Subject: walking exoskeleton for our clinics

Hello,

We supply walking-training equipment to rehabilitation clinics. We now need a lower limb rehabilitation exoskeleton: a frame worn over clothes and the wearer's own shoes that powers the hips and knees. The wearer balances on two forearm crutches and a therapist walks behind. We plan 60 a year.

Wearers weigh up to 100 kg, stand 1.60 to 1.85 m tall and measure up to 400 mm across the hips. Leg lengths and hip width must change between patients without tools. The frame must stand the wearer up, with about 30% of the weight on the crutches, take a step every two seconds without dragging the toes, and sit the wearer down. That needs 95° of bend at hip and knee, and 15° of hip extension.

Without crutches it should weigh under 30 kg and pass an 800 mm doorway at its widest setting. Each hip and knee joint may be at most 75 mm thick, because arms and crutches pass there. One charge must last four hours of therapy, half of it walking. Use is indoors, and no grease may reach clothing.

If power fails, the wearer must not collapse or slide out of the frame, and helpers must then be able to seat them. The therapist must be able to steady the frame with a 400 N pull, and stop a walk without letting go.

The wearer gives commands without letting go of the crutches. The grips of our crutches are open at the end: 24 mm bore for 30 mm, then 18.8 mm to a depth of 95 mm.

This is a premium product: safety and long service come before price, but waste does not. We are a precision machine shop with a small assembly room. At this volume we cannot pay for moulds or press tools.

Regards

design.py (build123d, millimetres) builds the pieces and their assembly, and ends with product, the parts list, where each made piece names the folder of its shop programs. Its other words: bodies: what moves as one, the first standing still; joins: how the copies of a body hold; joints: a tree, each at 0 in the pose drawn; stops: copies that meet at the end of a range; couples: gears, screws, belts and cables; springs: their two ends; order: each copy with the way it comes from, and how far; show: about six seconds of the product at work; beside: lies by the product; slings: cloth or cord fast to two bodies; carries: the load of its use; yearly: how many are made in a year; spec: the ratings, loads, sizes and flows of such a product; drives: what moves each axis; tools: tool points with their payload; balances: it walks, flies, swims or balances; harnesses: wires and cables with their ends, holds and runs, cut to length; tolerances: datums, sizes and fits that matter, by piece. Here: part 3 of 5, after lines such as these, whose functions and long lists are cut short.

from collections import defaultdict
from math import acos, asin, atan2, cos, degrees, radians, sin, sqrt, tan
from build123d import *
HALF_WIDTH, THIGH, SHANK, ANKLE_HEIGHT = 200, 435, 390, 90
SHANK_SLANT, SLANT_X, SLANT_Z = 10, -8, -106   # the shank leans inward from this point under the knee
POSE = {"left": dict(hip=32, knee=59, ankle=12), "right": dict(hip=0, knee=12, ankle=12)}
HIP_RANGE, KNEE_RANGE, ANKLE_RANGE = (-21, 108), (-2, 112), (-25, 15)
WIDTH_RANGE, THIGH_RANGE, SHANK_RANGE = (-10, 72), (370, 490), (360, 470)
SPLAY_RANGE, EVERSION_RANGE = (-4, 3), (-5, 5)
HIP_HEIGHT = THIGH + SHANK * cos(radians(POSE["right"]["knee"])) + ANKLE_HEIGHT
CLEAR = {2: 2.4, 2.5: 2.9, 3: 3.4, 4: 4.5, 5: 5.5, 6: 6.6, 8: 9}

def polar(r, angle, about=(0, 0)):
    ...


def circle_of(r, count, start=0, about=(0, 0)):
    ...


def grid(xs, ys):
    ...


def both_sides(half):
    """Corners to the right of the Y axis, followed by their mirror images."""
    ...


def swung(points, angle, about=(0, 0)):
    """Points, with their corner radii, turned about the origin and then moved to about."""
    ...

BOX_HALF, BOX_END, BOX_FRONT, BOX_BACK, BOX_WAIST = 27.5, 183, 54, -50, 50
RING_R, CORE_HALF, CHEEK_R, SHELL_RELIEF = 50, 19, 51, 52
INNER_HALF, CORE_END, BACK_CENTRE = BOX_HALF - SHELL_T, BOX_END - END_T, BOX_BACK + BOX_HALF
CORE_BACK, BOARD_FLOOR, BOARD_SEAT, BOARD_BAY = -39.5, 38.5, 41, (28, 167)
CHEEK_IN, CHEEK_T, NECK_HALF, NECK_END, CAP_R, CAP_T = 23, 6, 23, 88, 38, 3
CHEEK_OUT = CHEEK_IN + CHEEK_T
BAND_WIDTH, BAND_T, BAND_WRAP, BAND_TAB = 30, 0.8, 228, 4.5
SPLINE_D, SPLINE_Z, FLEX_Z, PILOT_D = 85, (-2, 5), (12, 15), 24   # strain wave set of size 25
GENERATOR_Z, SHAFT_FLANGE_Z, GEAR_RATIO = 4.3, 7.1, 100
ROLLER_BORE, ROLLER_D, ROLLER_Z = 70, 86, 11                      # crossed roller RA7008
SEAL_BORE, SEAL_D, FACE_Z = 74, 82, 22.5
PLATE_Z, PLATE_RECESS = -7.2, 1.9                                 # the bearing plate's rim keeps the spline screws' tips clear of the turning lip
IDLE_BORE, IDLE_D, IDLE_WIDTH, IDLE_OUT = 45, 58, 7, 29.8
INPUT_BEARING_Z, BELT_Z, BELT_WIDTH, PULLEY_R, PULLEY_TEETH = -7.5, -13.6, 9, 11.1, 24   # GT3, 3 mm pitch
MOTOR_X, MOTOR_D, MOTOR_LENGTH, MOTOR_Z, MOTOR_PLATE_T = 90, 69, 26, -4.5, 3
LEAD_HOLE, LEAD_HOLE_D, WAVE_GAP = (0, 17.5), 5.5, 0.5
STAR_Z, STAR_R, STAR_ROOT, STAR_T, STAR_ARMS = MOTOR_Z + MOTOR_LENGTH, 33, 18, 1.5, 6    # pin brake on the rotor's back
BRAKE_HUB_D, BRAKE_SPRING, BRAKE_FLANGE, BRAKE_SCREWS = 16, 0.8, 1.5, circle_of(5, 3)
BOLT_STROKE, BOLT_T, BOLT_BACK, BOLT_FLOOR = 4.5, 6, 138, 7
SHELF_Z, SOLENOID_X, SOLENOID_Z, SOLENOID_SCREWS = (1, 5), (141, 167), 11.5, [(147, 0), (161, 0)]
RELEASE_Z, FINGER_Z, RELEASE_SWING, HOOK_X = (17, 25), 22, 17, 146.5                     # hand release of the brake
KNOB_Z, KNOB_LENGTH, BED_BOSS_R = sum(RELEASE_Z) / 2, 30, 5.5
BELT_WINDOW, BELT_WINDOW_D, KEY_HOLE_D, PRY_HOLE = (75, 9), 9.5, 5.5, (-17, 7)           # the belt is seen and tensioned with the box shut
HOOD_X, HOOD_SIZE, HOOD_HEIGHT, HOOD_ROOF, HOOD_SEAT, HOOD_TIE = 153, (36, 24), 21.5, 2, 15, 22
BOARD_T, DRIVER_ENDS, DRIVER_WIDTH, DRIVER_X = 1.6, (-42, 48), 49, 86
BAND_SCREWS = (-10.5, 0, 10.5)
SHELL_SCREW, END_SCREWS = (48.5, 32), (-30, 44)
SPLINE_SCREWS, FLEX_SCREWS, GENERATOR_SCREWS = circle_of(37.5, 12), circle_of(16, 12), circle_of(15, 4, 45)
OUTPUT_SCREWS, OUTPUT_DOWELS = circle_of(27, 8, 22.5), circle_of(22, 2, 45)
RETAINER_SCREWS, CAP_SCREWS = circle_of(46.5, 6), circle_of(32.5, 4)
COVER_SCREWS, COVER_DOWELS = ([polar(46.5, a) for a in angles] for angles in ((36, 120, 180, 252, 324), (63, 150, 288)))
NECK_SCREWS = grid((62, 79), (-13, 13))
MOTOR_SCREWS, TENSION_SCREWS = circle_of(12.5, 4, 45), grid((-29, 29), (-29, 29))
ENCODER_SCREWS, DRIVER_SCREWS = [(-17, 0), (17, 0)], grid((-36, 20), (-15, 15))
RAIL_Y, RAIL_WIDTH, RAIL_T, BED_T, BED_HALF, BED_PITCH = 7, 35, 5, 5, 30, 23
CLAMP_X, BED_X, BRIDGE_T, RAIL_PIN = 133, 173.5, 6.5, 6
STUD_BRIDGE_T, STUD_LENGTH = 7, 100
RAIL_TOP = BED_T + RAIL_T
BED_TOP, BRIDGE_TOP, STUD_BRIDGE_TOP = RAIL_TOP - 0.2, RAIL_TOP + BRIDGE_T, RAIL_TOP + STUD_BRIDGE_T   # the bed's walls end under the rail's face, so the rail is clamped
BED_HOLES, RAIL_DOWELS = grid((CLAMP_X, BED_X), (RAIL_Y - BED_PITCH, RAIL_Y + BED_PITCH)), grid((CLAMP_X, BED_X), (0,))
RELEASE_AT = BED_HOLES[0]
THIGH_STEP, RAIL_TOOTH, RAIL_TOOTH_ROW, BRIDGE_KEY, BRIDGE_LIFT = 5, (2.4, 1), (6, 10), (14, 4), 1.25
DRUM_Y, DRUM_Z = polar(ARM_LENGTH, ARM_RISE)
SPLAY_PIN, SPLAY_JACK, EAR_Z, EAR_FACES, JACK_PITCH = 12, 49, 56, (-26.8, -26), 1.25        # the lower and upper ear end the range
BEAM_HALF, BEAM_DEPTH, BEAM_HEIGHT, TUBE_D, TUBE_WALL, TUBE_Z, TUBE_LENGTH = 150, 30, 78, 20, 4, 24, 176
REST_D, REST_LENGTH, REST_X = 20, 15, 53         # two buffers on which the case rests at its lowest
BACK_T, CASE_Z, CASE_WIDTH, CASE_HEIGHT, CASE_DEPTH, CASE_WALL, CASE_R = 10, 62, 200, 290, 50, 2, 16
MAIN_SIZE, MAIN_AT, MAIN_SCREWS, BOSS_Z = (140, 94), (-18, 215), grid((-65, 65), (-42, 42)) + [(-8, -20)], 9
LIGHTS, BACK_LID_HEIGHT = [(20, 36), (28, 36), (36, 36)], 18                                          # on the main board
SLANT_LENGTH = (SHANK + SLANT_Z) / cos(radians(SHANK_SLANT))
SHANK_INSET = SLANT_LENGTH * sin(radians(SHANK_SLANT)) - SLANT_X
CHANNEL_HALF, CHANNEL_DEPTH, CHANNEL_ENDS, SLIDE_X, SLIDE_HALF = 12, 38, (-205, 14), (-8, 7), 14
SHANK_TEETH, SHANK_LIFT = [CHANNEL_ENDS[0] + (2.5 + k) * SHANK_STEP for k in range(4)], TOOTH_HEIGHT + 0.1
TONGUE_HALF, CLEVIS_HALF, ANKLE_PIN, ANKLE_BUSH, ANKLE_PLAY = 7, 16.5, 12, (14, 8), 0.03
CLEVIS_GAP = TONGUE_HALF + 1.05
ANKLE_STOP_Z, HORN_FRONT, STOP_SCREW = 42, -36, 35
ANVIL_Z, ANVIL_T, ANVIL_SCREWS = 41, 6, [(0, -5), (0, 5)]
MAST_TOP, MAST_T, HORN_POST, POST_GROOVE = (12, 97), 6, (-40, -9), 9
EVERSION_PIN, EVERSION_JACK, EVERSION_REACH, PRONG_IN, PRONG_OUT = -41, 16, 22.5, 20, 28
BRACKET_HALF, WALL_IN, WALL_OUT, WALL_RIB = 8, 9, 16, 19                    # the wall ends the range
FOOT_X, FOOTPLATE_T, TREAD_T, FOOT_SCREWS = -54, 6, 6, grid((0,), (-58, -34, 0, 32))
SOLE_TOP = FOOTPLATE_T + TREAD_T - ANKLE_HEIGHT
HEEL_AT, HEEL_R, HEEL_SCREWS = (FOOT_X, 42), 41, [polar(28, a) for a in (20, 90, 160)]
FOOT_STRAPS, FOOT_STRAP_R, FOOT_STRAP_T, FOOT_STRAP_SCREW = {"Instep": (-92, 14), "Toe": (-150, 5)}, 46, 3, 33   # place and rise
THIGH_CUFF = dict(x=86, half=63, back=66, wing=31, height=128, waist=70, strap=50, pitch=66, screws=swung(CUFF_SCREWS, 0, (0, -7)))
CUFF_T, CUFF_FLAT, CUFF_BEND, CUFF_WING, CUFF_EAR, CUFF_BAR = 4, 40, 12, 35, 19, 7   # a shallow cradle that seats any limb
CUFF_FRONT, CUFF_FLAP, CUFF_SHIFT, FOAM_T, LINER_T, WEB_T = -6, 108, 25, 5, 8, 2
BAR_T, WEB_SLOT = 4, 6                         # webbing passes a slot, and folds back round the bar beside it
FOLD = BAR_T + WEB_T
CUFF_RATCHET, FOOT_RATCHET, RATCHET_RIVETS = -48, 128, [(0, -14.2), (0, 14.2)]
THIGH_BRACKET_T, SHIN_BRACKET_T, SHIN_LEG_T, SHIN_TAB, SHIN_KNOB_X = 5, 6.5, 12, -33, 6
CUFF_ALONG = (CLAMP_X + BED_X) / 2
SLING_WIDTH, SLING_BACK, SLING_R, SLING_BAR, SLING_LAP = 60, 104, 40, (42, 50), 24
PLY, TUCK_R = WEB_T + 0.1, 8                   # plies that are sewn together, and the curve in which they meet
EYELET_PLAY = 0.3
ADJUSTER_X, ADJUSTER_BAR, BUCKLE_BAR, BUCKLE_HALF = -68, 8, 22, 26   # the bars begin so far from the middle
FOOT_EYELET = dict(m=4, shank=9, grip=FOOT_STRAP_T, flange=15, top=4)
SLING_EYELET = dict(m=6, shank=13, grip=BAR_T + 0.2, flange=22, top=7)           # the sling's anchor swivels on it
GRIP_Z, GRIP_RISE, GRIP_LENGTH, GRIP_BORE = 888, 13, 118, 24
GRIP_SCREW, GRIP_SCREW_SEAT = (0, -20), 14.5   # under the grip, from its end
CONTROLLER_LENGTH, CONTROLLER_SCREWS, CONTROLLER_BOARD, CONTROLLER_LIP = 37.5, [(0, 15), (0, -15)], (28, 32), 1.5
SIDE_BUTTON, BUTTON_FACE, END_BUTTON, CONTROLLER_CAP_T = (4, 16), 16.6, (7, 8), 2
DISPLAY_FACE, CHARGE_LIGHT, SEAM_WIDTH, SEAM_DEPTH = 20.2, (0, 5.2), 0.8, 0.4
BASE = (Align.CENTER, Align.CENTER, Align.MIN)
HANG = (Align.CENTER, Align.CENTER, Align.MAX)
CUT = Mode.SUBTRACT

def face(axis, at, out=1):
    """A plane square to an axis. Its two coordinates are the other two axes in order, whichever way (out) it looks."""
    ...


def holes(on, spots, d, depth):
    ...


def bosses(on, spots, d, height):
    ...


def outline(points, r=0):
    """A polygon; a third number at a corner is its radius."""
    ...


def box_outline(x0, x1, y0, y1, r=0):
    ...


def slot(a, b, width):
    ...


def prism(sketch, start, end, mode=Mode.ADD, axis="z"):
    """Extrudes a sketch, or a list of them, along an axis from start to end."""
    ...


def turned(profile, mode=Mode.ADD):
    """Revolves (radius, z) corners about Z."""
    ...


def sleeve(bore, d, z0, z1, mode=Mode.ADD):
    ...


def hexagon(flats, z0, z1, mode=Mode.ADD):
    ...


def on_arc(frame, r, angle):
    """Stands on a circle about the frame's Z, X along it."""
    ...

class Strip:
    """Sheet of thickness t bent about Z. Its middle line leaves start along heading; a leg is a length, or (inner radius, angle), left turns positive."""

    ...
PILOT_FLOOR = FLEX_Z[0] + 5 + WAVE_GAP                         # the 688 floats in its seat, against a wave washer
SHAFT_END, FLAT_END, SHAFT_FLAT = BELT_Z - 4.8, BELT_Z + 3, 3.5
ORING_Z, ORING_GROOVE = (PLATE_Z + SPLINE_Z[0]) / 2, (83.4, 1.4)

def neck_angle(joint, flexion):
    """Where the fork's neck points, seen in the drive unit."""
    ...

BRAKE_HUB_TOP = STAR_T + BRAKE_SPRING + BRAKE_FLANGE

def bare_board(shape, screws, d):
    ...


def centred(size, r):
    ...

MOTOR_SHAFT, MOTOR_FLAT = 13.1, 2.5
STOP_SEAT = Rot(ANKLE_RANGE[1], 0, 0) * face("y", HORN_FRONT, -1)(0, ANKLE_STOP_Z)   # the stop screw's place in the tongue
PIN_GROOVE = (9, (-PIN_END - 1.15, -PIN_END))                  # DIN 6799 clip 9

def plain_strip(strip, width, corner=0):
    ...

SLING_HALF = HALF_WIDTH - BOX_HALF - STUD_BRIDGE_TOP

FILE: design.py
SLING_ANCHORS = {side: swung([(-RAIL_Y, -CLAMP_X)], -POSE[side]["hip"])[0] for side in POSE}   # (y, z) of the stud bridges' middles
SLING_STRIDE = (Vector(SLING_ANCHORS["right"]) - Vector(SLING_ANCHORS["left"])).length
SLING_SEAT, SLING_SIDE = SLING_HALF - FOLD - SLING_R, SLING_BACK - SLING_R - SLING_BAR[0]
TUCK = degrees(acos(1 - (FOLD - PLY) / (2 * TUCK_R + WEB_T)))


def sling_loop(side):
    """Round the anchor's bar, and back along the outside of a straight side and the corner behind it."""
    bar = SLING_BAR[1] - SLING_BAR[0]
    return [(BAR_T / 2, 180), bar, (TUCK_R, TUCK), (TUCK_R, -TUCK), side - bar - (2 * TUCK_R + WEB_T) * sin(radians(TUCK)), (SLING_R + PLY, 90), SLING_LAP]


SLING = Strip(WEB_T, (SLING_LAP - SLING_SEAT, SLING_BACK + WEB_T / 2 + PLY), 180,
              sling_loop(SLING_SIDE)[::-1] + [SLING_SIDE, (SLING_R, -90), 2 * SLING_SEAT, (SLING_R, -90), SLING_SIDE + SLING_STRIDE] + sling_loop(SLING_SIDE + SLING_STRIDE))


def make_seat_sling():
    """Unpierced webbing, looped round both anchors. The right loop laps 90 and is box-stitched and bar-tacked;
    the left is held by a three-bar slide, and its tail lets out 130 mm."""
    return plain_strip(SLING, SLING_WIDTH, 5)


def make_sling_anchor():
    """Swivels on its eyelet. A slump of 2 g is 1 kN a side: 180 MPa in the bar, 19 in the eye."""
    near, far = SLING_BAR
    half = SLING_WIDTH / 2 + 1
    with BuildPart() as anchor:
        prism(outline(both_sides([(9, -13, 9), (half + 6, near - WEB_SLOT - 4, 6), (half + 6, far, 6)])), 0, BAR_T)
        prism(box_outline(-half, half, near - WEB_SLOT, near, 1), 0, BAR_T, CUT)
        prism(outline(both_sides([(12, 14), (23, near - WEB_SLOT - 5)]), 3), 0, BAR_T, CUT)
        holes(face("z", BAR_T), [(0, 0)], SLING_EYELET["shank"] + EYELET_PLAY, BAR_T)
    return anchor.part


# ======================================================================== crutch controller: Z along the grip, Y up
def controller_outline(inset=0):
    return outline([(-15 + inset, -21 + inset), (15 - inset, -21 + inset), (18.5 - inset, 21 - inset), (inset - 18.5, 21 - inset)], 12 - inset)


def make_controller_shell():
    ledge = CONTROLLER_LENGTH - CONTROLLER_LIP
    path = [(SIDE_BUTTON[0], 0), (SIDE_BUTTON[0], 29), (SIDE_BUTTON[0] - 1.5, 31), (SIDE_BUTTON[0] - 1.5, CONTROLLER_LENGTH)]
    with BuildPart() as seam:
        prism(controller_outline(-1) - controller_outline(SEAM_DEPTH), 0, CONTROLLER_LENGTH)
        prism(outline(swung(path, 0, (SEAM_WIDTH / 2, 0)) + swung(path[::-1], 0, (-SEAM_WIDTH / 2, 0))), -25, 25, Mode.INTERSECT, "x")
    with BuildPart() as shell:
        prism(controller_outline(), 0, CONTROLLER_LENGTH)
        add(seam.part, mode=CUT)
        prism(outline([(DISPLAY_FACE, 5), (22, 3), (22, 27), (DISPLAY_FACE, 25)]), -20, 20, CUT, "x")   # the display lies sunk
        prism(controller_outline(2), 3, CONTROLLER_LENGTH, CUT)
        sleeve(0, GRIP_BORE - 0.3, -25.5, 0)                  # its end shuts the cell in the grip
        holes(face("z", 3), [(0, 0)], 9, 30)
        holes(face("y", -GRIP_BORE / 2, -1), [GRIP_SCREW], 1.7, 9)
        prism([box_outline(s * 13, s * 15.5, -6, -0.5) for s in (-1, 1)], 3, ledge)            # the board's guides
        prism(box_outline(-CONTROLLER_BOARD[0] / 2 - 0.2, CONTROLLER_BOARD[0] / 2 + 0.2, -4, -2.1), 3.6, ledge, CUT)
        prism([slot(spot, (0, 1.15 * spot[1]), 5.5) for spot in CONTROLLER_SCREWS], ledge - 8, ledge)
        holes(face("z", ledge), CONTROLLER_SCREWS, 1.7, 8)
        for s in (-1, 1):
            bosses(face("x", s * 16, s), [SIDE_BUTTON], 14, 2.5)
            holes(face("x", s * 20, s), [SIDE_BUTTON], 7.5, 10)
            holes(face("x", s * 20, s), [SIDE_BUTTON], 10.4, 20 - BUTTON_FACE)
        prism(box_outline(-6.2, 6.2, 6.8, 23.2, 1), 15, 22, CUT, "y")
    return shell.part


def make_controller_cap():
    with BuildPart() as end:
        prism(controller_outline(), 0, CONTROLLER_CAP_T)
        fillet(end.edges().group_by(Axis.Z)[-1], 1.5)
        prism(controller_outline(2.2), -CONTROLLER_LIP, 0)
        prism(slot((-3, -0.8), (3, -0.8), 7), -CONTROLLER_LIP, CONTROLLER_CAP_T, CUT)   # takes the shell of a USB-C plug
        holes(face("z", CONTROLLER_CAP_T), CONTROLLER_SCREWS, 2.5, 4)
        holes(face("z", CONTROLLER_CAP_T), [END_BUTTON], 7.5, 4)
        holes(face("z", CONTROLLER_CAP_T), [CHARGE_LIGHT], 3.1, 4)
    return end.part


def make_controller_board():
    return bare_board(centred(CONTROLLER_BOARD, 1), [], 0)


# ======================================================================== bought parts
KEY = {2: 1.5, 2.5: 2, 3: 2.5, 4: 3, 5: 4, 6: 5, 8: 6}
CAP_HEAD = {2.5: 4.5, 3: 5.5, 4: 7, 5: 8.5, 6: 10, 8: 13}
BUTTON_HEAD = {3: 5.7, 4: 7.6, 5: 9.5, 6: 10.5}


def shank_of(m, length):
    return [(0, -length), (0.39 * m, -length), (m / 2, 0.11 * m - length)]


def make_cap_screw(m, length):
    r = CAP_HEAD[m] / 2
    with BuildPart() as screw:
        turned(shank_of(m, length) + [(m / 2, 0), (r, 0), (r, 0.9 * m), (0.9 * r, m), (0, m)])
        hexagon(KEY[m], 0.45 * m, m, CUT)
    return screw.part


def make_button_screw(m, length):
    r, h = BUTTON_HEAD[m] / 2, 0.55 * m
    with BuildPart() as screw:
        turned(shank_of(m, length) + [(m / 2, 0), (r, 0), (r, 0.15 * h), (0.82 * r, 0.58 * h), (0.45 * r, h), (0, h)])
        hexagon(0.63 * m, 0.35 * h, h, CUT)
    return screw.part


def make_countersunk_screw(m, length):
    with BuildPart() as screw:
        turned(shank_of(m, length) + [(m / 2, -0.62 * m), (1.12 * m, 0), (0, 0)])
        hexagon(0.63 * m, -0.44 * m, 0, CUT)
    return screw.part


def make_pan_screw(m, length):
    with BuildPart() as screw:
        turned(shank_of(m, length) + [(m / 2, 0), (m, 0), (m, 0.36 * m), (0.6 * m, 0.8 * m), (0, 0.8 * m)])
        prism(centred((m, 0.25 * m), 0), 0.35 * m, m, CUT)
        prism(centred((0.25 * m, m), 0), 0.35 * m, m, CUT)
    return screw.part


def make_tapping_screw(m, length):
    with BuildPart() as screw:
        turned([(0, -length), (0.2, -length), (m / 2, 0.8 * m - length), (m / 2, 0), (2.1, 0), (2.1, 1.06), (1.4, 1.83), (0, 1.83)])
        prism(centred((m, 0.5), 0), 0.85, 2, CUT)
        prism(centred((0.5, m), 0), 0.85, 2, CUT)
    return screw.part


def make_set_screw(m, length):
    with BuildPart() as screw:
        turned(shank_of(m, length) + [(m / 2, 0), (0, 0)])
        hexagon(m / 2, -2, 0, CUT)
    return screw.part


def make_shoulder_screw():
    with BuildPart() as screw:
        turned(shank_of(6, 11) + [(3, 0), (3.99, 0), (3.99, SHIN_LEG_T + 0.1), (6.5, SHIN_LEG_T + 0.1), (6.5, SHIN_LEG_T + 5), (6, SHIN_LEG_T + 5.6), (0, SHIN_LEG_T + 5.6)])
        hexagon(4, SHIN_LEG_T + 2.3, SHIN_LEG_T + 5.6, CUT)
    return screw.part


def make_dowel(d, length):
    with BuildPart() as pin:
        Cylinder(d / 2, length, align=BASE)
        chamfer(pin.edges().filter_by(GeomType.CIRCLE), min(0.1 * d, 0.6))
    return pin.part


def make_ring(bore, d, width):
    with BuildPart() as ring:
        sleeve(bore, d, 0, width)
    return ring.part


def make_pilot_ring(inner):
    r, wall = (5.3, 4) if inner else (5.35, 8)
    with BuildPart() as ring:
        turned([(wall, 0), (r, 0), (r, 1.5), (r - 0.6, 2), (r - 0.6, 3), (r, 3.5), (r, 5), (wall, 5)])
    return ring.part


def make_nut(m, flats, height, collar=0):
    with BuildPart() as nut:
        hexagon(flats, 0, height)
        if collar:
            turned([(0, height), (0.47 * flats, height), (0.4 * flats, height + collar), (0, height + collar)])
        holes(face("z", 0, -1), [(0, 0)], m, height + collar)
    return nut.part


def make_standoff(m, flats, length, stud):
    with BuildPart() as post:
        hexagon(flats, 0, length)
        Cylinder(m / 2, stud, align=HANG)
        holes(face("z", length), [(0, 0)], m, 2.5 * m)
    return post.part


def make_case_rest():
    with BuildPart() as buffer:
        turned([(0, 0), (REST_D / 2, 0), (REST_D / 2, REST_LENGTH, 1), (0, REST_LENGTH)])
        holes(face("z", 0, -1), [(0, 0)], 5, 8.5)
    return buffer.part


def make_rivet(d, grip):
    head = [(d / 2, 0), (0.875 * d, 0), (0.6 * d, 0.475 * d, d / 2), (0, 0.6 * d)]
    with BuildPart() as rivet:
        turned([(r, -grip - z, *corner) for r, z, *corner in head[::-1]] + head)
    return rivet.part


def make_o_ring():
    with BuildPart() as ring:
        Torus(42, 0.5)
    return ring.part


def make_e_clip():
    with BuildPart() as clip:
        sleeve(PIN_GROOVE[0], 18.5, 0, 1.1)
        prism(outline([(0, -3.8), (10, -3.9), (10, 3.9), (0, 3.8)]), 0, 1.1, CUT)
    return clip.part

def make_ankle_bush():
    bore, r, length = ANKLE_PIN / 2 + 0.02, ANKLE_BUSH[0] / 2 + 0.03, ANKLE_BUSH[1]
    with BuildPart() as bush:
        turned([(bore, -length), (r, -length), (r, 0), (10, 0), (10, 1), (bore, 1)])
    return bush.part


def make_grommet():
    with BuildPart() as grommet:
        turned([(2, -3), (LEAD_HOLE_D / 2 + 0.05, -3), (LEAD_HOLE_D / 2 + 0.05, 0), (3.5, 0), (3.5, 0.6), (2, 0.6, 0.5)])
    return grommet.part


def make_spring_anchor():
    with BuildPart() as post:
        turned([(0, -6), (2.5, -6), (2.5, 0), (3.5, 0), (3.5, POST_GROOVE - 1.9), (2, POST_GROOVE - 1.6), (2, POST_GROOVE + 1.6), (3.5, POST_GROOVE + 1.9), (3.5, 12), (0, 12)])
        hexagon(8, 0, 1.8)
    return post.part


def make_clamping_lever(stud=0):
    """With a stud, or tapped. Its handle rises over the hub of its neighbour."""
    with BuildPart() as lever:
        turned((shank_of(6, stud) if stud else [(0, 0)]) + [(3, 0), (6.8, 0), (6.8, 5), (5, 5), (5, 7), (8.5, 7), (7.5, 17, 2), (3.5, 17), (3.5, 18), (0, 18)])
        loft([Plane.YZ.offset(x) * box_outline(-w, w, low, high, 2).face() for x, w, low, high in ((3, 6, 8, 16), (16, 5, 13, 19), (38, 5.3, 21.5, 26), (50, 5.5, 24.5, 29))], ruled=True)
        if not stud:
            holes(face("z", 0, -1), [(0, 0)], 6, 13)
    return lever.part


CAM_R = 7
CAM_PIN, CAM_HANDLE = CAM_R + SHANK_LIFT, [(0, 2 * CAM_R - 0.1), (0, 9), (20, 7, 20), (36, 3, 8), (42, 4.5, 1), (41, 7.5, 1), (36, 6.5, 8), (20, 12, 20)]


def make_cam_lever(stud):
    with BuildPart() as lever:
        turned(shank_of(6, stud) + [(3, 0), (8, 0), (8, 2), (6, 4), (0, 4)])
        bosses(face("y", -7), [(0, 9)], 13, 14)
        prism(outline(CAM_HANDLE), -6, 6, axis="y")
        holes(face("y", 7), [(0, 9)], 6, 0.6)
        holes(face("y", -7, -1), [(0, 9)], 6, 0.6)
    return lever.part


def make_shank_lever():
    """Its eccentric turns on the stud's cross pin, and frees the teeth when it stands upright."""
    with BuildPart() as lever:
        bosses(face("y", -7), [(0, CAM_R)], 2 * CAM_R, 14)
        prism(outline(CAM_HANDLE), -6, 6, axis="y")
        holes(face("y", 7), [(0, CAM_PIN)], 8.1, 14)
        prism(box_outline(-CAM_R, 3.05, -1, CAM_PIN + 3.05), -3.1, 3.1, CUT, "y")
    return lever.part


def make_cam_stud():
    with BuildPart() as pin:
        turned(shank_of(6, 30) + [(3, CAM_PIN), (0, CAM_PIN)])
        bosses(face("y", -7), [(0, CAM_PIN)], 8, 14)
    return pin.part


def make_thumb_screw():
    with BuildPart() as screw:
        turned(shank_of(5, 25) + [(2.5, 0), (5, 0), (5, 7.5), (10, 7.5), (10, 11.5), (7, 11.5), (6, 10.5), (0, 10.5)])
        holes(face("z", 11.5), circle_of(10.3, 18), 1.6, 4)
    return screw.part


def make_release_knob():
    with BuildPart() as screw:
        turned(shank_of(4, KNOB_LENGTH) + [(2, 0), (8, 0), (8, 3.5), (0, 3.5)])
        holes(face("z", 3.5), circle_of(8.3, 18), 1.4, 3.5)
    return screw.part


def make_blanking_plug():
    with BuildPart() as plug:
        turned([(0, -2), (BELT_WINDOW_D / 2 - 0.3, -2), (BELT_WINDOW_D / 2 + 0.15, -1.4), (BELT_WINDOW_D / 2 + 0.15, 0), (5.8, 0), (5.4, 1), (0, 1)])
    return plug.part


GLAND_LENGTH, CLIP_OFFSET, CLIP_BORE, CLIP_R = 17, 9, 6.4, 4.4


def make_cable_gland():
    with BuildPart() as gland:
        turned([(CLIP_BORE / 2, -6), (5, -6), (5, 0), (6.2, 0), (6.2, 14), (4.6, GLAND_LENGTH), (CLIP_BORE / 2, GLAND_LENGTH)])
        hexagon(13, 0, 3)
        hexagon(13, 8, 13)
        holes(face("z", GLAND_LENGTH), [(0, 0)], CLIP_BORE, GLAND_LENGTH)
    return gland.part


def make_cable_clip():
    """A P-clip; the cable runs along Y."""
    with BuildPart() as clip:
        prism(outline([(-5, -5, 4), (CLIP_OFFSET, -5), (CLIP_OFFSET, 5), (-5, 5, 4)]), 0, 2)
        bosses(face("y", -5), [(CLIP_OFFSET, CLIP_R)], 2 * CLIP_R, 10)
        holes(face("y", 5), [(CLIP_OFFSET, CLIP_R)], CLIP_BORE, 10)
        holes(face("z", 2), [(0, 0)], CLEAR[4], 2)
    return clip.part


def panel_part(d, depth, head):
    with BuildPart() as part:
        turned([(0, -depth), (d / 2 - 1, -depth), (d / 2 - 1, -9), (d / 2, -9), (d / 2, 0)] + head + [(0, head[-1][1])])
    return part.part


BUTTON_DEPTH = 22


def make_push_button():
    return panel_part(16, BUTTON_DEPTH, [(11, 0), (11, 2), (8, 4), (6.5, 4), (6.5, 5.5, 1)])


def make_emergency_stop():
    return panel_part(16, BUTTON_DEPTH, [(11, 0), (11, 4), (7, 4), (7, 11), (15, 11), (15, 18, 4), (4, 20)])


def make_charge_socket():
    return panel_part(12, BUTTON_DEPTH, [(8, 0), (8, 2), (6, 2), (6, 7), (4.5, 7), (4.5, 1)])


LIGHT_PIPE = CASE_DEPTH + BACK_LID_HEIGHT - BOSS_Z - BOARD_T - 3


def make_light_pipe(length):
    with BuildPart() as pipe:
        turned([(0, -length), (1.5, -length), (1.5, 0), (2.2, 0), (1.5, 1), (0, 1)])
    return pipe.part


def ladder(strip, tip):
    """A toothed strap, its teeth on the left; their steep flanks face away from the free tip, which is its start (0) or its end (1)."""
    notch = [(abs(tip - a), left) for a, left in ((0.2, 2), (0.2, 0.5), (0.95, 2))]
    with BuildPart() as strap:
        strip.extrude(20, 4)
        for leg, (r, angle) in enumerate(strip.legs):
            count = int(radians(abs(angle)) * r / 4.5)
            prism([outline([strip.at(leg, (k + a) / count, left) for a, left in notch]) for k in range(leg == 0, count - (leg == len(strip.legs) - 1))], -7.5, 7.5, CUT)
    return strap.part


LADDER_T = 3


def make_cuff_ladder(cuff):
    r = cuff["half"] + WEB_T
    return ladder(Strip(LADDER_T, polar(r + LADDER_T / 2, -5, (0, CUFF_FRONT)), -95, [(r, -110)]), 0)


def make_foot_ladder(tail):
    r = FOOT_STRAP_R + FOOT_STRAP_T
    return ladder(Strip(LADDER_T, (-r - LADDER_T / 2, 0), 90, [(r, -85), tail]), 1)


def make_ratchet_buckle(r):
    """The ladder strap runs through it along X; its two feet are riveted on webbing of radius r."""
    with BuildPart() as buckle:
        prism(centred((26, 23), 3), 0, 2)
        prism([box_outline(-10, 9, s * 10.2, s * 11.5) for s in (-1, 1)], -2, 8)
        prism([outline([(-4, s * 10.2), (4, s * 10.2), (4, s * 17.5, 3), (-4, s * 17.5, 3)]) for s in (-1, 1)], -5, -2)
        holes(face("z", -2), RATCHET_RIVETS, 3.1, 3)
        holes(face("y", 15), [(0, -r - LADDER_T)], 2 * r, 30)
        bosses(face("y", -12.5), [(-6, 5.5), (5, 5.5)], 4, 25)
        prism(outline([(-20, -11, 6), (24, -11, 10), (24, 11, 10), (-20, 11, 6)]), 7, 10)
        prism(slot((-5, 0), (11, 0), 12), 7, 10, CUT)
    return buckle.part


def make_snap_buckle(r=0):
    """Flat, or curved to lie on radius r. The webbing that adjusts folds round the bar at +X."""
    near, far = (sqrt((r + BAR_T) ** 2 - x ** 2) - r if r else BAR_T for x in (BUCKLE_BAR - 1, BUCKLE_HALF + 1))
    with BuildPart() as buckle:
        prism(centred((2 * BUCKLE_HALF, 46), 6), -4 if r else 0, 8)
        chamfer(buckle.edges().group_by(Axis.Z)[-1], 2)
        if r:
            holes(face("y", 23), [(0, -r)], 2 * r, 46)
        prism([box_outline(-BUCKLE_BAR, 3 - BUCKLE_BAR, -19.5, 19.5), box_outline(BUCKLE_BAR - WEB_SLOT, BUCKLE_BAR, -19.5, 19.5)], -4, 8, CUT)
        prism(outline([(BUCKLE_BAR - 1, near), (BUCKLE_HALF + 1, far), (BUCKLE_HALF + 1, 9), (BUCKLE_BAR - 1, 9)]), -19.5, 19.5, CUT, "y")
        prism([slot((-3, s * 22), (5, s * 22), 12) for s in (-1, 1)], 5, 8, CUT)
        prism(box_outline(-13, -12, -23, 23), 3, 8, CUT)
    return buckle.part


def make_adjuster(web):
    with BuildPart() as slider:
        prism(centred((2 * (ADJUSTER_BAR + BAR_T), web + 8), 4), 0, BAR_T)
        prism([box_outline(s * (ADJUSTER_BAR - WEB_SLOT), s * ADJUSTER_BAR, -web / 2 - 1, web / 2 + 1, 1) for s in (-1, 1)], 0, BAR_T, CUT)
    return slider.part


def make_sling_adjuster():
    """Both plies pass under its outer bars and over the cranked middle one."""
    half, plies = SLING_WIDTH / 2 + 1, PLY + WEB_T
    with BuildPart() as slide:
        prism([box_outline(-13, 13, s * half, s * (half + 2.5), 1) for s in (-1, 1)], -1.3, plies + 1.3)
        prism([box_outline(s * 8, s * 12, -half - 1, half + 1) for s in (-1, 1)], plies - 0.3, plies + 1.3)
        prism(box_outline(-3, 3, -half - 1, half + 1), -1.3, 0.3)
    return slide.part


GRIP = Pos(0, 0, GRIP_Z) * Rot(90 - GRIP_RISE, 0, 0)           # Z runs out along the crutch's grip


def make_crutch_head():
    cuff = Pos(0, 33, 1086) * Rot(-20, 0, 0)
    with BuildPart() as grip:
        turned([(0, 0), (15, 0), (14, 22, 30), (17, 62, 120), (15, GRIP_LENGTH - 12, 8), (21, GRIP_LENGTH - 5, 2), (21, GRIP_LENGTH, 2), (0, GRIP_LENGTH)])
    with BuildPart() as clasp:
        turned([(40, -32), (44, -32), (49, 30), (45, 30)])
        prism(outline([(-36, -12, 14), (10, -22, 30), (55, -40), (55, 8), (0, 28, 40), (-36, 28, 14)]), -55, 55, Mode.INTERSECT, "x")
    with BuildPart() as head:
        turned([(0, 810), (14.5, 810, 2), (15.5, GRIP_Z + 4), (0, GRIP_Z + 12)])
        loft([Plane.XY.offset(z) * Pos(0, y) * Face(Wire([Edge.make_ellipse(a, b)])) for z, y, a, b in
              ((868, 0, 14, 13.5), (905, 11, 16.5, 16), (965, 33, 15, 10), (1025, 54, 18, 7), (1056, 67, 22, 5))])
        add(GRIP * grip.part)
        add(cuff * clasp.part)
        holes(face("z", 810, -1), [(0, 0)], 22, 50)
        holes(lambda u, v: GRIP * Pos(0, 0, GRIP_LENGTH), [(0, 0)], GRIP_BORE, 30)
        holes(lambda u, v: GRIP * Pos(0, 0, GRIP_LENGTH), [(0, 0)], 18.8, 95)
        for d, depth in ((5, 2), (2.5, 6)):                   # drilled by the maker for the controller's screw
            holes(lambda x, z: GRIP * face("y", -GRIP_SCREW_SEAT - 2, -1)(x, GRIP_LENGTH + z), [GRIP_SCREW], d, depth)
    return head.part


def make_crutch_tube():
    with BuildPart() as tube:
        sleeve(19.4, 22, 325, 860)
        holes(face("y", 11), [(0, z) for z in range(397, 598, 25)], 6, 3)
    return tube.part


def make_crutch_leg():
    with BuildPart() as tube:
        sleeve(16.6, 19, 18, 640)
    return tube.part


def make_crutch_collar():
    with BuildPart() as collar:
        turned([(9.5, 320), (13, 320), (16, 333, 15), (13.5, 349), (11, 349), (11, 325), (9.5, 325)])
    return collar.part


def make_crutch_clip():
    with BuildPart() as clip:
        sleeve(22, 27, 591, 603)
        prism(box_outline(-4, 4, -15, 0), 591, 603, CUT)
        bosses(face("y", 9.6), [(0, 597)], 6, 7)
    return clip.part


TIP_R = 21


def make_crutch_tip():
    with BuildPart() as tip:
        turned([(0, 0), (TIP_R, 0), (TIP_R, 8, 4), (15, 34, 40), (13.5, 54, 2), (9.5, 54), (9.5, 18), (0, 18)])
    return tip.part


def make_crutch_reflector():
    with BuildPart() as reflector:
        turned([(0, -6), (GRIP_BORE / 2 - 0.05, -6), (GRIP_BORE / 2 - 0.05, 0.5), (0, 2)])
    return reflector.part


def make_controller_button():
    with BuildPart() as button:
        turned([(0, -7), (3.7, -7), (3.7, 0), (5, 0), (5, 1), (3.2, 1.5), (3.2, 2.5, 0.8), (0, 2.5)])
    return button.part


def make_controller_display():
    with BuildPart() as display:
        prism(centred((12.2, 16.2), 1), -3, 0)
    return display.part


# ======================================================================== putting it together
places, bodies, joins, joints, stops, couples, drives, springs = defaultdict(list), defaultdict(list), [], [], [], [], [], []
SIDES = {"left": 1, "right": -1}
UP, DOWN, FORWARD, BACK = Vector(0, 0, 1), Vector(0, 0, -1), Vector(0, -1, 0), Vector(0, 1, 0)
OVER = Rot(180, 0, 0)
PELVIS = Pos(0, 0, HIP_HEIGHT)
BEAM = PELVIS * Plane((0, DRUM_Y, DRUM_Z), x_dir=(-1, 0, 0), z_dir=BACK).location
CASE = BEAM * Pos(0, CASE_Z, -BEAM_DEPTH / 2)


def point(frame, x=0, y=0, z=0):
    return [round(v, 3) for v in (frame * Pos(x, y, z)).position]


def way(frame, x=0, y=0, z=0):
    return [round(v, 6) for v in ((frame * Pos(x, y, z)).position - frame.position).normalized()]


class Bench:
    """A sub-assembly: it places copies on their bodies and notes the steps in order."""

    def __init__(self, name, body):
        self.name, self.body, self.steps = name, body, []

    def copy(self, piece, at, body=None):
        places[piece].append(at)
        name = f"{piece}-{len(places[piece])}"
        bodies[body or self.body].append(name)
        return name

    def step(self, names, come, travel=60):
        self.steps.append({"put": names, "in_place": come} if isinstance(come, str) else {"put": names, "from": list(come), "travel": travel})

    def put(self, piece, at, come=None, body=None, travel=60, **joined):
        """One copy; it comes down its own Z unless told otherwise. press=, glue=, sew= name what it is joined to."""
        name = self.copy(piece, at, body)
        self.step([name], come or way(at, z=1), travel)
        for how, others in joined.items():
            joins.extend([name, other, how] for other in ([others] if isinstance(others, str) else others))
        return name

    def pattern(self, piece, frame, on, spots, body=None, travel=60):
        names = [self.copy(piece, frame * on(*spot), body) for spot in spots]
        self.step(names, way(frame * on(*spots[0]), z=1), travel)
        return names

    def bearing(self, size, at, come, inner_body, outer_body):
        rings = self.copy(f"{size} inner ring", at, inner_body), self.copy(f"{size} outer ring", at, outer_body)
        self.step(list(rings), come)
        return rings

    def take(self, other, come, travel=80):
        self.steps.append({"group": other.name, "steps": other.steps})
        self.step(["@" + other.name], come, travel)


def joint(name, kind, on, moves, frame, axis, **more):
    joints.append({"name": name, "type": kind, "on": on, "moves": moves, "at": point(frame), "axis": way(frame, *axis), **more})


def backs_off(name, on, frame, pitch, by, engaged):
    """A screw or nut that is turned back by so much, out along its Z, to free a setting."""
    joint(name, "screw", on, name, frame, UP, pitch=pitch, range=[0, round(360 * (engaged + 1) / pitch)], comes_out=True)
    return {name: round(360 * by / pitch)}


def jack_screws(b, name, length, frames, by, on=None):
    """The lower and upper screw that set an angle: one is backed off, and the other follows until both are tight."""
    names = [f"{name} {which} jack" for which in ("lower", "upper")]
    opened = [backs_off(body, on or b.body, at, JACK_PITCH, by, length) for body, at in zip(names, frames)]
    return [b.put(f"Set screw M8x{length}", at, body=body, travel=25) for body, at in zip(names, frames)], opened[0] | opened[1]


def knee_up(side):
    """A leg is set to length and angle with its thigh raised and its knee bent, its foot off the floor."""
    return {f"{side} hip": 40 - POSE[side]["hip"], f"{side} knee": 90 - POSE[side]["knee"]}


def stopped(name, travel, *pairs):
    stops.extend({"joint": name, "at": at, "between": list(pair)} for at, pair in zip(travel, (pairs[0], pairs[-1])))


def leg_frames(side):
    s, pose = SIDES[side], POSE[side]
    hip = PELVIS * Pos(s * HALF_WIDTH, 0, 0) * Rot(-pose["hip"], 0, 0)
    knee = hip * Pos(0, 0, -THIGH)
    shank = knee * Rot(pose["knee"], 0, 0)
    return {"hip": hip * Plane((0, 0, 0), x_dir=DOWN, z_dir=(-1, 0, 0)).location, "knee": knee * Plane((0, 0, 0), x_dir=UP, z_dir=(1, 0, 0)).location,
            "thigh": knee, "shank": shank, "slant": shank * Pos(s * SLANT_X, 0, SLANT_Z) * Rot(0, s * SHANK_SLANT, 0),
            "foot": shank * Pos(-s * SHANK_INSET, 0, -SHANK) * Rot(-pose["ankle"], 0, 0),
            "drum": PELVIS * Pos(s * HALF_WIDTH, DRUM_Y, DRUM_Z), "outward": Rot(0, 0, 90 - 90 * s)}


FRAMES = {side: leg_frames(side) for side in SIDES}
DRIVER = Plane((DRIVER_X, BOARD_SEAT, 0), x_dir=(1, 0, 0), z_dir=(0, 1, 0)).location
HOOD = face("y", CORE_BACK, -1)(HOOD_X, 0)
ENCODER_POST = FACE_Z + MOTOR_Z - MOTOR_PLATE_T
named = {}                                                     # the copies that the wiring refers to


def bed_frame(side, kind, outer):
    sign = SIDES[side] * (1 if kind == "knee" else -1) * (1 if outer else -1)
    return FRAMES[side][kind] * face("z", sign * BOX_HALF, sign)(0, RAIL_Y)


def build_drive(side, kind):
    name, unit, flexion = f"{side} {kind}", FRAMES[side][kind], POSE[side][kind]
    case, fork = (f"{side} upper thigh", f"{side} hip arm") if kind == "hip" else (f"{side} lower thigh", f"{side} shank")
    fast, spinning = f"{name} input", f"{name} rotor"
    out, motor = unit * Rot(0, 0, neck_angle(kind, flexion)), unit * Pos(MOTOR_X, 0, 0)
    above, below = way(unit, z=1), way(unit, z=-1)
    b, n = Bench(f"{name} drive", case), named.setdefault(name, {})

    housing = n["housing"] = b.put("Hip drive housing" if kind == "hip" else "Drive housing", unit)
    b.put("Joint band", unit, glue=housing)
    b.pattern("Button screw M3x4", unit, face("y", RING_R + BAND_T), [(0, z) for z in BAND_SCREWS])
    g = Bench(f"{name} output", fork)
    flange = g.put("Output flange", out)
    _, outer = g.bearing("Crossed roller", unit * Pos(0, 0, ROLLER_Z), above, fork, case)
    g.put("Seal sleeve", out)
    b.take(g, above)
    joins.append([outer, housing, "glue"])
    retainer = b.put("Bearing retainer", unit)
    b.pattern("Countersunk screw M3x10", unit, face("z", FACE_Z), RETAINER_SCREWS)
    b.put("Lip seal", unit * Pos(0, 0, CORE_HALF + 0.2), press=retainer)
    b.put("Wave washer", out * Pos(0, 0, PILOT_FLOOR) * OVER, body=fork)
    flexspline = b.put("Flexspline", out, below, fork)
    b.pattern("Cap screw M4x10", out, face("z", FLEX_Z[0], -1), FLEX_SCREWS, fork)
    b.put("Circular spline", unit, below)

    g = Bench(f"{name} input cartridge", fast)                  # both bearings are pressed on by their inner rings, and slide into their seats
    shaft = g.put("Input shaft", unit)
    generator = g.put("Wave generator", unit, below)
    g.pattern("Countersunk screw M3x8", unit, face("z", SHAFT_FLANGE_Z), GENERATOR_SCREWS)
    pilot, _ = g.bearing("688", unit * Pos(0, 0, FLEX_Z[0]), above, fast, fork)
    inner, outer = g.bearing("6800", unit * Pos(0, 0, INPUT_BEARING_Z), below, fast, case)
    h = Bench(f"{name} bearing plate", case)
    plate = h.put("Bearing plate", unit)
    h.put("O-ring", unit * Pos(0, 0, ORING_Z))
    g.take(h, below)
    joins.extend([[pilot, shaft, "press"], [inner, shaft, "press"], [outer, plate, "glue"]])
    driven = g.put("Input pulley", unit * Pos(0, 0, BELT_Z), below, glue=shaft)
    g.put("Set screw M3x5", unit * face("x", SHAFT_FLAT + 5)(0, BELT_Z))
    b.take(g, below)
    b.pattern("Cap screw M3x16", unit, face("z", PLATE_Z, -1), SPLINE_SCREWS)

    g = Bench(f"{name} motor", case)
    stator, rotor = g.copy("Motor stator", motor * Pos(0, 0, MOTOR_Z)), g.copy("Motor rotor", motor * Pos(0, 0, MOTOR_Z), spinning)
    g.step([stator, rotor], above)
    g.put("Motor plate", motor * Pos(0, 0, MOTOR_Z), below)
    under = face("z", MOTOR_Z - MOTOR_PLATE_T, -1)
    g.pattern("Countersunk screw M3x8", motor, under, MOTOR_SCREWS)
    driver = g.put("Motor pulley", motor * Pos(0, 0, BELT_Z), below, spinning, glue=rotor)
    g.put("Set screw M3x5", motor * face("x", MOTOR_FLAT + 5)(0, BELT_Z), body=spinning)
    g.put("Encoder magnet", motor * Pos(0, 0, MOTOR_Z - MOTOR_SHAFT) * OVER, body=spinning, glue=driver)
    star = motor * Pos(0, 0, STAR_Z)
    g.put("Brake star", star, body=spinning)
    g.put(f"{kind.capitalize()} brake spring", star * Pos(0, 0, STAR_T), body=spinning)
    g.put("Brake hub", star, body=spinning)
    g.pattern("Countersunk screw M3x8", star, face("z", BRAKE_HUB_TOP), BRAKE_SCREWS, spinning)
    b.take(g, below)
    b.pattern("Cap screw M4x10", motor, under, TENSION_SCREWS)
    belt = b.put("Toothed belt", unit * Pos(0, 0, BELT_Z), "wound")   # an endless belt, slipped over the pulleys with the motor slid in
    b.pattern("Encoder standoff", motor, under, swung(ENCODER_SCREWS, 90))
    n["motor encoder"] = b.put("Encoder board", motor * Pos(0, 0, -FACE_Z - BOARD_T) * Rot(0, 0, -90), below)
    b.pattern("Pan screw M2x5", motor, face("z", -FACE_Z - BOARD_T, -1), swung(ENCODER_SCREWS, 90))
    g = Bench(f"{name} solenoid", f"{name} brake")
    solenoid, plunger = g.copy("Brake solenoid", unit, case), g.copy("Brake plunger", unit)
    g.step([solenoid, plunger], above)
    bolt = g.put("Brake bolt", unit * Plane.XZ.location, way(unit, x=-1))
    b.take(g, above)
    b.pattern("Button screw M3x6", unit, face("z", SHELF_Z[0], -1), SOLENOID_SCREWS)
    release, pivot = f"{name} release", unit * Pos(*RELEASE_AT)
    lever = b.put("Release lever", pivot, body=release)

    joins.extend([pin, housing, "press"] for pin in b.pattern("Dowel 4x12", unit, face("z", 12.2 - FACE_Z, -1), COVER_DOWELS))
    g = Bench(f"{name} belt cover", case)
    cover = n["cover"] = g.put("Belt cover", unit)
    g.put("Grommet", unit * Pos(*LEAD_HOLE, -CORE_HALF), press=cover)
    b.take(g, below)
    b.pattern("Countersunk screw M3x10", unit, face("z", -FACE_Z, -1), COVER_SCREWS)
    n["joint encoder"] = b.put("Encoder board", unit * face("z", -FACE_Z, -1)(0, 0))
    b.pattern("Pan screw M2x5", unit, face("z", -FACE_Z - BOARD_T, -1), ENCODER_SCREWS)
    b.put("Thermal pad", unit * DRIVER * Pos(3, 0, BOARD_FLOOR - BOARD_SEAT), glue=housing)
    n["driver"], n["stator"], n["solenoid"] = b.put("Driver board", unit * DRIVER), stator, solenoid
    n["boarded"] = b.pattern("Button screw M3x6", unit * DRIVER, face("z", BOARD_T), DRIVER_SCREWS)[0]
    b.put("Box cap", unit, way(unit, y=-1), glue=housing)
    shell = b.put("Box shell", unit, way(unit, x=1), travel=200)
    knob = b.put("Release knob", pivot * face("y", -BED_BOSS_R - KNOB_LENGTH, -1)(0, KNOB_Z), body=release)
    b.put("Blanking plug", unit * face("z", -BOX_HALF, -1)(*BELT_WINDOW), press=shell)
    b.put("Box end", unit * Plane.YZ.offset(CORE_END).location)
    b.pattern("Countersunk screw M4x10", unit, face("x", BOX_END), [(y, 0) for y in END_SCREWS])

    joins.extend([pin, flange, "press"] for pin in b.pattern("Dowel 4x12", out, face("z", CHEEK_OUT - 12.5), OUTPUT_DOWELS, fork))
    b.put("Drive cheek", out * Pos(0, 0, CHEEK_IN), body=fork)
    b.pattern("Countersunk screw M5x14", out, face("z", CHEEK_OUT), OUTPUT_SCREWS, fork)
    b.put("Cheek cap", out * Pos(0, 0, CHEEK_OUT), body=fork)
    g = Bench(f"{name} idle side", fork)
    cheek = g.put(f"{kind.capitalize()} idle cheek", out * OVER * Pos(0, 0, CHEEK_IN))
    _, outer = g.bearing("6809", unit * Pos(0, 0, -IDLE_OUT), below, case, fork)
    joins.append([outer, cheek, "press"])
    b.take(g, below)
    g = Bench(f"{name} magnet cap", fork)
    holder = g.put("Magnet cap", out * OVER * Pos(0, 0, CHEEK_OUT))
    g.put("Encoder magnet", out * Pos(0, 0, -CHEEK_OUT), glue=holder)
    b.take(g, below)
    for sign in (1, -1):
        b.pattern("Countersunk screw M3x8", out, face("z", sign * (CHEEK_OUT + CAP_T), sign), CAP_SCREWS, fork)
        b.put("Button screw M4x8", unit * face("z", sign * BOX_HALF, sign)(*SHELL_SCREW))
    for outer in (True, False):
        at = bed_frame(side, kind, outer)
        bed = b.put("Rail bed", at)
        if kind == "hip":
            n["rail pin", outer] = b.put("Dowel 6x8", at * Pos(CLAMP_X, 0, 0.5), press=bed)   # only ends the rail's travel
        else:
            joins.extend([pin, bed, "press"] for pin in b.pattern("Dowel 6x10", at, face("z", -0.3), RAIL_DOWELS))
        if outer or kind == "hip":
            b.pattern("Button screw M6x25", at, face("z", BED_TOP), [(BED_X, -BED_PITCH), (BED_X, BED_PITCH)])

    travel = HIP_RANGE if kind == "hip" else KNEE_RANGE
    joint(name, "hinge", *((fork, case) if kind == "hip" else (case, fork)), unit, UP, range=[v - flexion for v in travel])
    joint(fast, "hinge", case, fast, unit, UP)
    joint(spinning, "hinge", case, spinning, motor, UP)
    couples.append({"follows": fast, "drive": name, "ratio": GEAR_RATIO if kind == "hip" else -GEAR_RATIO, "between": [generator, flexspline], "unit": True})
    couples.append({"follows": spinning, "drive": fast, "between": [driver, driven], "belt": belt})
    # 0.7 N m x 100 x 70%. A step with the wearer's leg asks about 40 N m of the hip; the whole leg held out level 88, for seconds only.
    drives.append({"joint": name, "by": [stator, rotor], "rated": 47, "peak": 100, "speed": 183, "brake": True})
    # The belt bears 180 N; it pulls 125 at peak torque and 65 when a knee's star slips. One jumped tooth sets the two encoders 7 counts apart, which ends the walk.
    # A hip slips at 62 N m, which holds the trunk upright. To seat her without power, helpers take her weight and slide the release knobs, hips first.
    joint(f"{name} brake", "slide", case, f"{name} brake", unit * Pos(BOLT_BACK, 0, SOLENOID_Z), (-1, 0, 0), range=[0, BOLT_STROKE])
    drives.append({"joint": f"{name} brake", "by": [solenoid, plunger], "rated": 2, "peak": 4, "speed": 300})
    joint(release, "hinge", case, release, pivot * Pos(0, 0, KNOB_Z), DOWN, range=[0, RELEASE_SWING], holds_by=[knob, housing])
    stopped(release, (0, RELEASE_SWING), (knob, shell), (lever, bolt))
    return b


def bolt_fork(b, side, kind, body):
    out = FRAMES[side][kind] * Rot(0, 0, neck_angle(kind, POSE[side][kind]))
    for sign in (1, -1):
        b.pattern("Countersunk screw M6x16", out, face("z", sign * CHEEK_OUT, sign), NECK_SCREWS, body)


def build_cuff(side, limb, cuff, at, body):
    b, worn = Bench(f"{side} {limb.lower()} cuff", body), Rot(0, 90 - 90 * SIDES[side], 0)
    shell = b.put(f"{limb} shell", at)
    for z in (-cuff["pitch"] / 2, cuff["pitch"] / 2):
        level = at * Pos(0, 0, z) * worn
        strap = b.put(f"{limb} strap", level, "threaded", tie=shell)
        b.put(f"{limb} tab", level, "threaded")
        ratchet = on_arc(level * Pos(0, CUFF_FRONT, 0), cuff["half"] + WEB_T + LADDER_T, CUFF_RATCHET)
        set_ = [b.copy(f"{limb} ladder", level), b.copy(f"{limb} ratchet", ratchet)]
        b.step(set_, way(level, 1, -1))
        joins.append([set_[0], strap, "sew"])
        b.pattern("Rivet 3x3", ratchet, face("z", -2), RATCHET_RIVETS, travel=20)
        b.put(f"{limb} pad", level, way(at, z=z), travel=80, sew=strap)
    return b, shell


def fit_cuff(b, side, limb, cuff, at, body, bracket_t):
    g, shell = build_cuff(side, limb, cuff, at, body)
    b.take(g, way(at, x=-SIDES[side]), 160)
    b.pattern("Countersunk screw M5x20", at, face("y", cuff["back"] - CUFF_T, -1), cuff["screws"], body, 30)
    b.pattern("Washer M5", at, face("y", cuff["back"] + bracket_t), cuff["screws"], body)
    b.pattern("Locknut M5", at, face("y", cuff["back"] + bracket_t + 1), cuff["screws"], body)
    b.put(f"{limb} liner", at, way(at, z=1), body, 140, glue=shell)   # on self-adhesive hook tape


def build_thigh(side):
    upper, lower, frames, s = f"{side} upper thigh", f"{side} lower thigh", FRAMES[side], SIDES[side]
    b, outward, pair = Bench(f"{side} leg", lower), way(frames["thigh"], x=s), [(CLAMP_X, -BED_PITCH), (CLAMP_X, BED_PITCH)]
    clamping = Pos(CLAMP_X, 0, BRIDGE_TOP)
    cuff = frames["thigh"] * Pos(s * (THIGH_CUFF["x"] - HALF_WIDTH), 0, CUFF_ALONG)
    hip, knee = build_drive(side, "hip"), build_drive(side, "knee")
    b.take(knee, outward)
    inner_rail = b.put("Thigh rail", bed_frame(side, "knee", False) * Pos(0, 0, BED_T))
    b.put("Thigh bracket", cuff * Rot(0, 90 - 90 * s, 0), way(frames["thigh"], x=-s))
    b.pattern("Button screw M6x30", bed_frame(side, "knee", False), face("z", RAIL_TOP + THIGH_BRACKET_T), grid((CLAMP_X, BED_X), (-BED_PITCH, BED_PITCH)))
    b.take(hip, outward)
    at = bed_frame(side, "hip", False)
    inner, outer = f"{side} inner clamp", f"{side} outer clamp"
    g = Bench(f"{side} thigh clamp", inner)
    stud_bridge = g.put("Stud bridge", at * Pos(CLAMP_X, 0, STUD_BRIDGE_TOP) * OVER)
    g.pattern("Clamp stud", at, face("z", STUD_BRIDGE_TOP, -1), pair)   # set in high-strength threadlocker
    b.take(g, way(at, z=1), 110)
    at = bed_frame(side, "knee", True)
    rail = b.put("Thigh rail", at * Pos(0, 0, BED_T))
    b.put("Rail bridge", at * clamping * OVER, outward)
    b.put("Button screw M6x30", at * clamping * Pos(0, s * BED_PITCH, 0))
    b.put("Cam lever M6x30", at * clamping * Pos(0, -s * BED_PITCH, 0) * Rot(0, 0, 180))
    at = bed_frame(side, "hip", True)
    bridge, opened, slack = b.put("Rail bridge", at * clamping * OVER, outward, outer), {}, 2 * BRIDGE_LIFT
    for k, (_, y) in enumerate(pair, 1):                       # both levers are slackened before the bridges lift off the teeth
        name, seat = f"{side} thigh lever {k}", at * clamping * Pos(0, y, 0) * Rot(0, 0, 180)
        lever = b.put("Thigh lever", seat, body=name)
        opened |= backs_off(name, inner, seat, 1, slack, STUD_LENGTH - STUD_BRIDGE_TOP - 2 * BOX_HALF - BRIDGE_TOP)
    for clamp, out, jaw, bar in ((inner, False, stud_bridge, inner_rail), (outer, True, bridge, rail)):
        joint(clamp, "slide", upper, clamp, bed_frame(side, "hip", out) * clamping, UP, range=[0, slack], holds_by=[jaw, bar], after=opened)
        stopped(clamp, (0, slack), (jaw, bar), (lever, bridge))
    travel = [v - THIGH for v in THIGH_RANGE]
    joint(f"{side} thigh length", "slide", upper, lower, at * Pos(CLAMP_X, 0, BED_T), (1, 0, 0), range=travel, holds_by=[bridge, rail],
          after=knee_up(side) | opened | {inner: BRIDGE_LIFT, outer: BRIDGE_LIFT})
    stopped(f"{side} thigh length", travel, (rail, named[f"{side} hip"]["rail pin", True]))
    fit_cuff(b, side, "Thigh", THIGH_CUFF, cuff * Pos(0, 0, -THIGH_CUFF["screws"][0][1]), lower, THIGH_BRACKET_T)
    return b


def build_foot(side):
    s, frames = SIDES[side], FRAMES[side]
    foot, b = frames["foot"], Bench(f"{side} sole", f"{side} foot")
    sole = foot * Pos(0, 0, SOLE_TOP)
    plate = b.put(f"{side.capitalize()} footplate", sole)
    bracket = b.put(f"{side.capitalize()} foot bracket", foot)
    b.pattern("Countersunk screw M5x16", sole, face("z", -FOOTPLATE_T, -1), FOOT_SCREWS)
    b.put("Tread", sole * Pos(0, 0, -FOOTPLATE_T - TREAD_T / 2) * Rot(0, 90 - 90 * s, 0), way(foot, z=-1), glue=plate)
    heel = sole * Pos(s * HEEL_AT[0], HEEL_AT[1], 0)
    b.put("Heel cup", heel)
    b.pattern("Countersunk screw M4x8", heel, face("z", 4), HEEL_SCREWS)
    for name, (y, rise) in FOOT_STRAPS.items():
        at = sole * Pos(s * FOOT_X, y, 0) * frames["outward"] * Rot(90, 0, 0)
        strap, tab = (b.put(f"{name} {half}", at, way(foot, z=1)) for half in ("strap", "tab"))
        arch, spots = at * Pos(0, FOOT_STRAP_T + 4 + rise, 0), [(-FOOT_STRAP_SCREW, 0), (FOOT_STRAP_SCREW, 0)]
        b.pattern("Foot eyelet", at, face("y", 0), spots, travel=15)
        b.pattern("Countersunk screw M4x8", at, face("y", FOOT_EYELET["top"]), spots, travel=15)
        ratchet = on_arc(arch, FOOT_STRAP_R + FOOT_STRAP_T + LADDER_T, FOOT_RATCHET)
        set_ = [b.copy(f"{side.capitalize()} {name.lower()} ladder", arch), b.copy("Foot ratchet", ratchet)]
        b.step(set_, way(at, -1, 2))
        joins.append([set_[0], tab, "sew"])
        b.pattern("Rivet 3x4", ratchet, face("z", -2), RATCHET_RIVETS, travel=20)
        b.put("Foot pad", arch, way(foot, y=-1), travel=160, sew=strap)
    return b, bracket


SPRING_ENDS = {side: (FRAMES[side]["slant"] * Pos(s * MAST_TOP[0], -SLIDE_HALF - ANVIL_T - MAST_T - POST_GROOVE, MAST_TOP[1] - SLANT_LENGTH),
                      FRAMES[side]["foot"] * Pos(s * (TONGUE_HALF + POST_GROOVE), *HORN_POST)) for side, s in SIDES.items()}
SPRING_WIRE, SPRING_D, SPRING_HOOK, SPRING_COILS, SPRING_STRETCH = 2.2, 14, 3.15, 29.25, 11   # 3 N m with the foot level, 5 toes down; the quarter coil crosses the hooks

SPRING_FITTED = (SPRING_ENDS["left"][0].position - SPRING_ENDS["left"][1].position).length + 2 * SPRING_HOOK


def make_toe_spring():
    r, wire = (SPRING_D - SPRING_WIRE) / 2, SPRING_WIRE / 2
    with BuildPart() as spring:
        turned([(r - wire, 2 * r - wire), (r + wire, 2 * r - wire), (r + wire, SPRING_FITTED - 2 * r + wire), (r - wire, SPRING_FITTED - 2 * r + wire)])
        for hook in (Plane((0, 0, r), x_dir=(0, 0, 1), z_dir=(0, -1, 0)), Plane((0, 0, SPRING_FITTED - r), x_dir=(0, 0, -1), z_dir=(-1, 0, 0))):
            revolve(hook * Plane.XZ.location * Pos(r, 0) * Face(Wire.make_circle(wire)), Axis(hook.origin, hook.z_dir), 270)
            extrude(hook * Plane.XZ.location * Pos(r + 0.2, 0, -0.5) * Face(Wire.make_circle(wire - 0.1)), r + 0.5)
        Box(2 * SPRING_D, 2 * SPRING_D, SPRING_FITTED, align=(Align.CENTER, Align.CENTER, Align.MIN), mode=Mode.INTERSECT)
    return spring.part


def build_lower_shank(side):
    s, frames, ankle = SIDES[side], FRAMES[side], f"{side} ankle"
    b, foot, bar = Bench(f"{side} lower leg", f"{side} lower shank"), frames["foot"], frames["slant"] * Pos(0, 0, -SLANT_LENGTH)
    slide = b.put("Shank slide", bar * frames["outward"])
    for sign in (1, -1):                                       # pressed in from between the ears
        at = foot * face("x", sign * CLEVIS_GAP, -sign)(0, 0)
        bush = b.copy("Ankle bush", at)
        b.steps.append({"put": [bush], "path": [list(Vector(way(at, z=1)) * (ANKLE_BUSH[1] + 1)), list(Vector(way(frames["shank"], z=-1)) * 40)]})
        joins.append([bush, slide, "press"])
    at = bar * face("y", -SLIDE_HALF, -1)(0, ANVIL_Z)
    anvil = b.put("Stop anvil", at * frames["outward"])
    b.pattern("Countersunk screw M4x12", at, face("z", ANVIL_T), ANVIL_SCREWS)
    at *= Pos(s * MAST_TOP[0], 0, ANVIL_T)
    b.put("Spring mast", at)
    b.pattern("Countersunk screw M4x12", at, face("z", MAST_T), ANVIL_SCREWS)
    b.put("Spring anchor", at * Pos(0, MAST_TOP[1] - ANVIL_Z, MAST_T))
    g = Bench(f"{side} tongue", ankle)
    tongue = g.put("Ankle tongue", foot)
    g.put("Spring anchor", foot * face("x", s * TONGUE_HALF, s)(*HORN_POST))
    b.take(g, way(frames["shank"], z=-1))
    pin = foot * face("x", 0, -s)(0, 0)
    b.put("Ankle pin", pin, body=ankle, press=tongue)
    b.put("E-clip", pin * Pos(0, 0, PIN_GROOVE[1][0] + 0.03), way(pin, x=-1), ankle, 20)
    stop = b.put("Set screw M8x35", foot * STOP_SEAT * Pos(0, 0, STOP_SCREW + HORN_FRONT + SLIDE_HALF + ANVIL_T), body=ankle)
    b.put("Thin nut M8", foot * STOP_SEAT, body=ankle)
    top, bottom = (end.position for end in SPRING_ENDS[side])
    at = Plane(bottom, x_dir=Vector(way(foot, x=-s)).cross(top - bottom), z_dir=top - bottom).location
    b.put("Toe spring", at * Pos(0, 0, -SPRING_HOOK), way(bar, s, -1))
    springs.append({"copy": f"Toe spring-{len(springs) + 1}", "from": [b.body, list(top)], "to": [ankle, list(bottom)]})
    g, bracket = build_foot(side)
    b.take(g, way(foot, z=-1))
    b.put("Eversion pin", foot * face("y", 0.5 - PRONG_OUT)(0, EVERSION_PIN), body=g.body, press=bracket)
    jacks, opened = jack_screws(b, f"{side} eversion", 12, [foot * face("x", s * WALL_RIB, s)(0, EVERSION_PIN + z) for z in (-EVERSION_JACK, EVERSION_JACK)], 2, g.body)
    travel = [v - POSE[side]["ankle"] for v in ANKLE_RANGE]
    joint(ankle, "hinge", b.body, ankle, foot, (-1, 0, 0), range=travel, after=knee_up(side))   # in use it also turns as the shank leans over the standing foot
    stopped(ankle, travel, (tongue, slide), (stop, anvil))
    joint(f"{side} eversion", "hinge", ankle, g.body, foot * Pos(0, 0, EVERSION_PIN), (0, -s, 0), range=list(EVERSION_RANGE), holds_by=[jacks[0], tongue], after=knee_up(side) | opened)
    stopped(f"{side} eversion", EVERSION_RANGE, (tongue, bracket))
    return b, slide
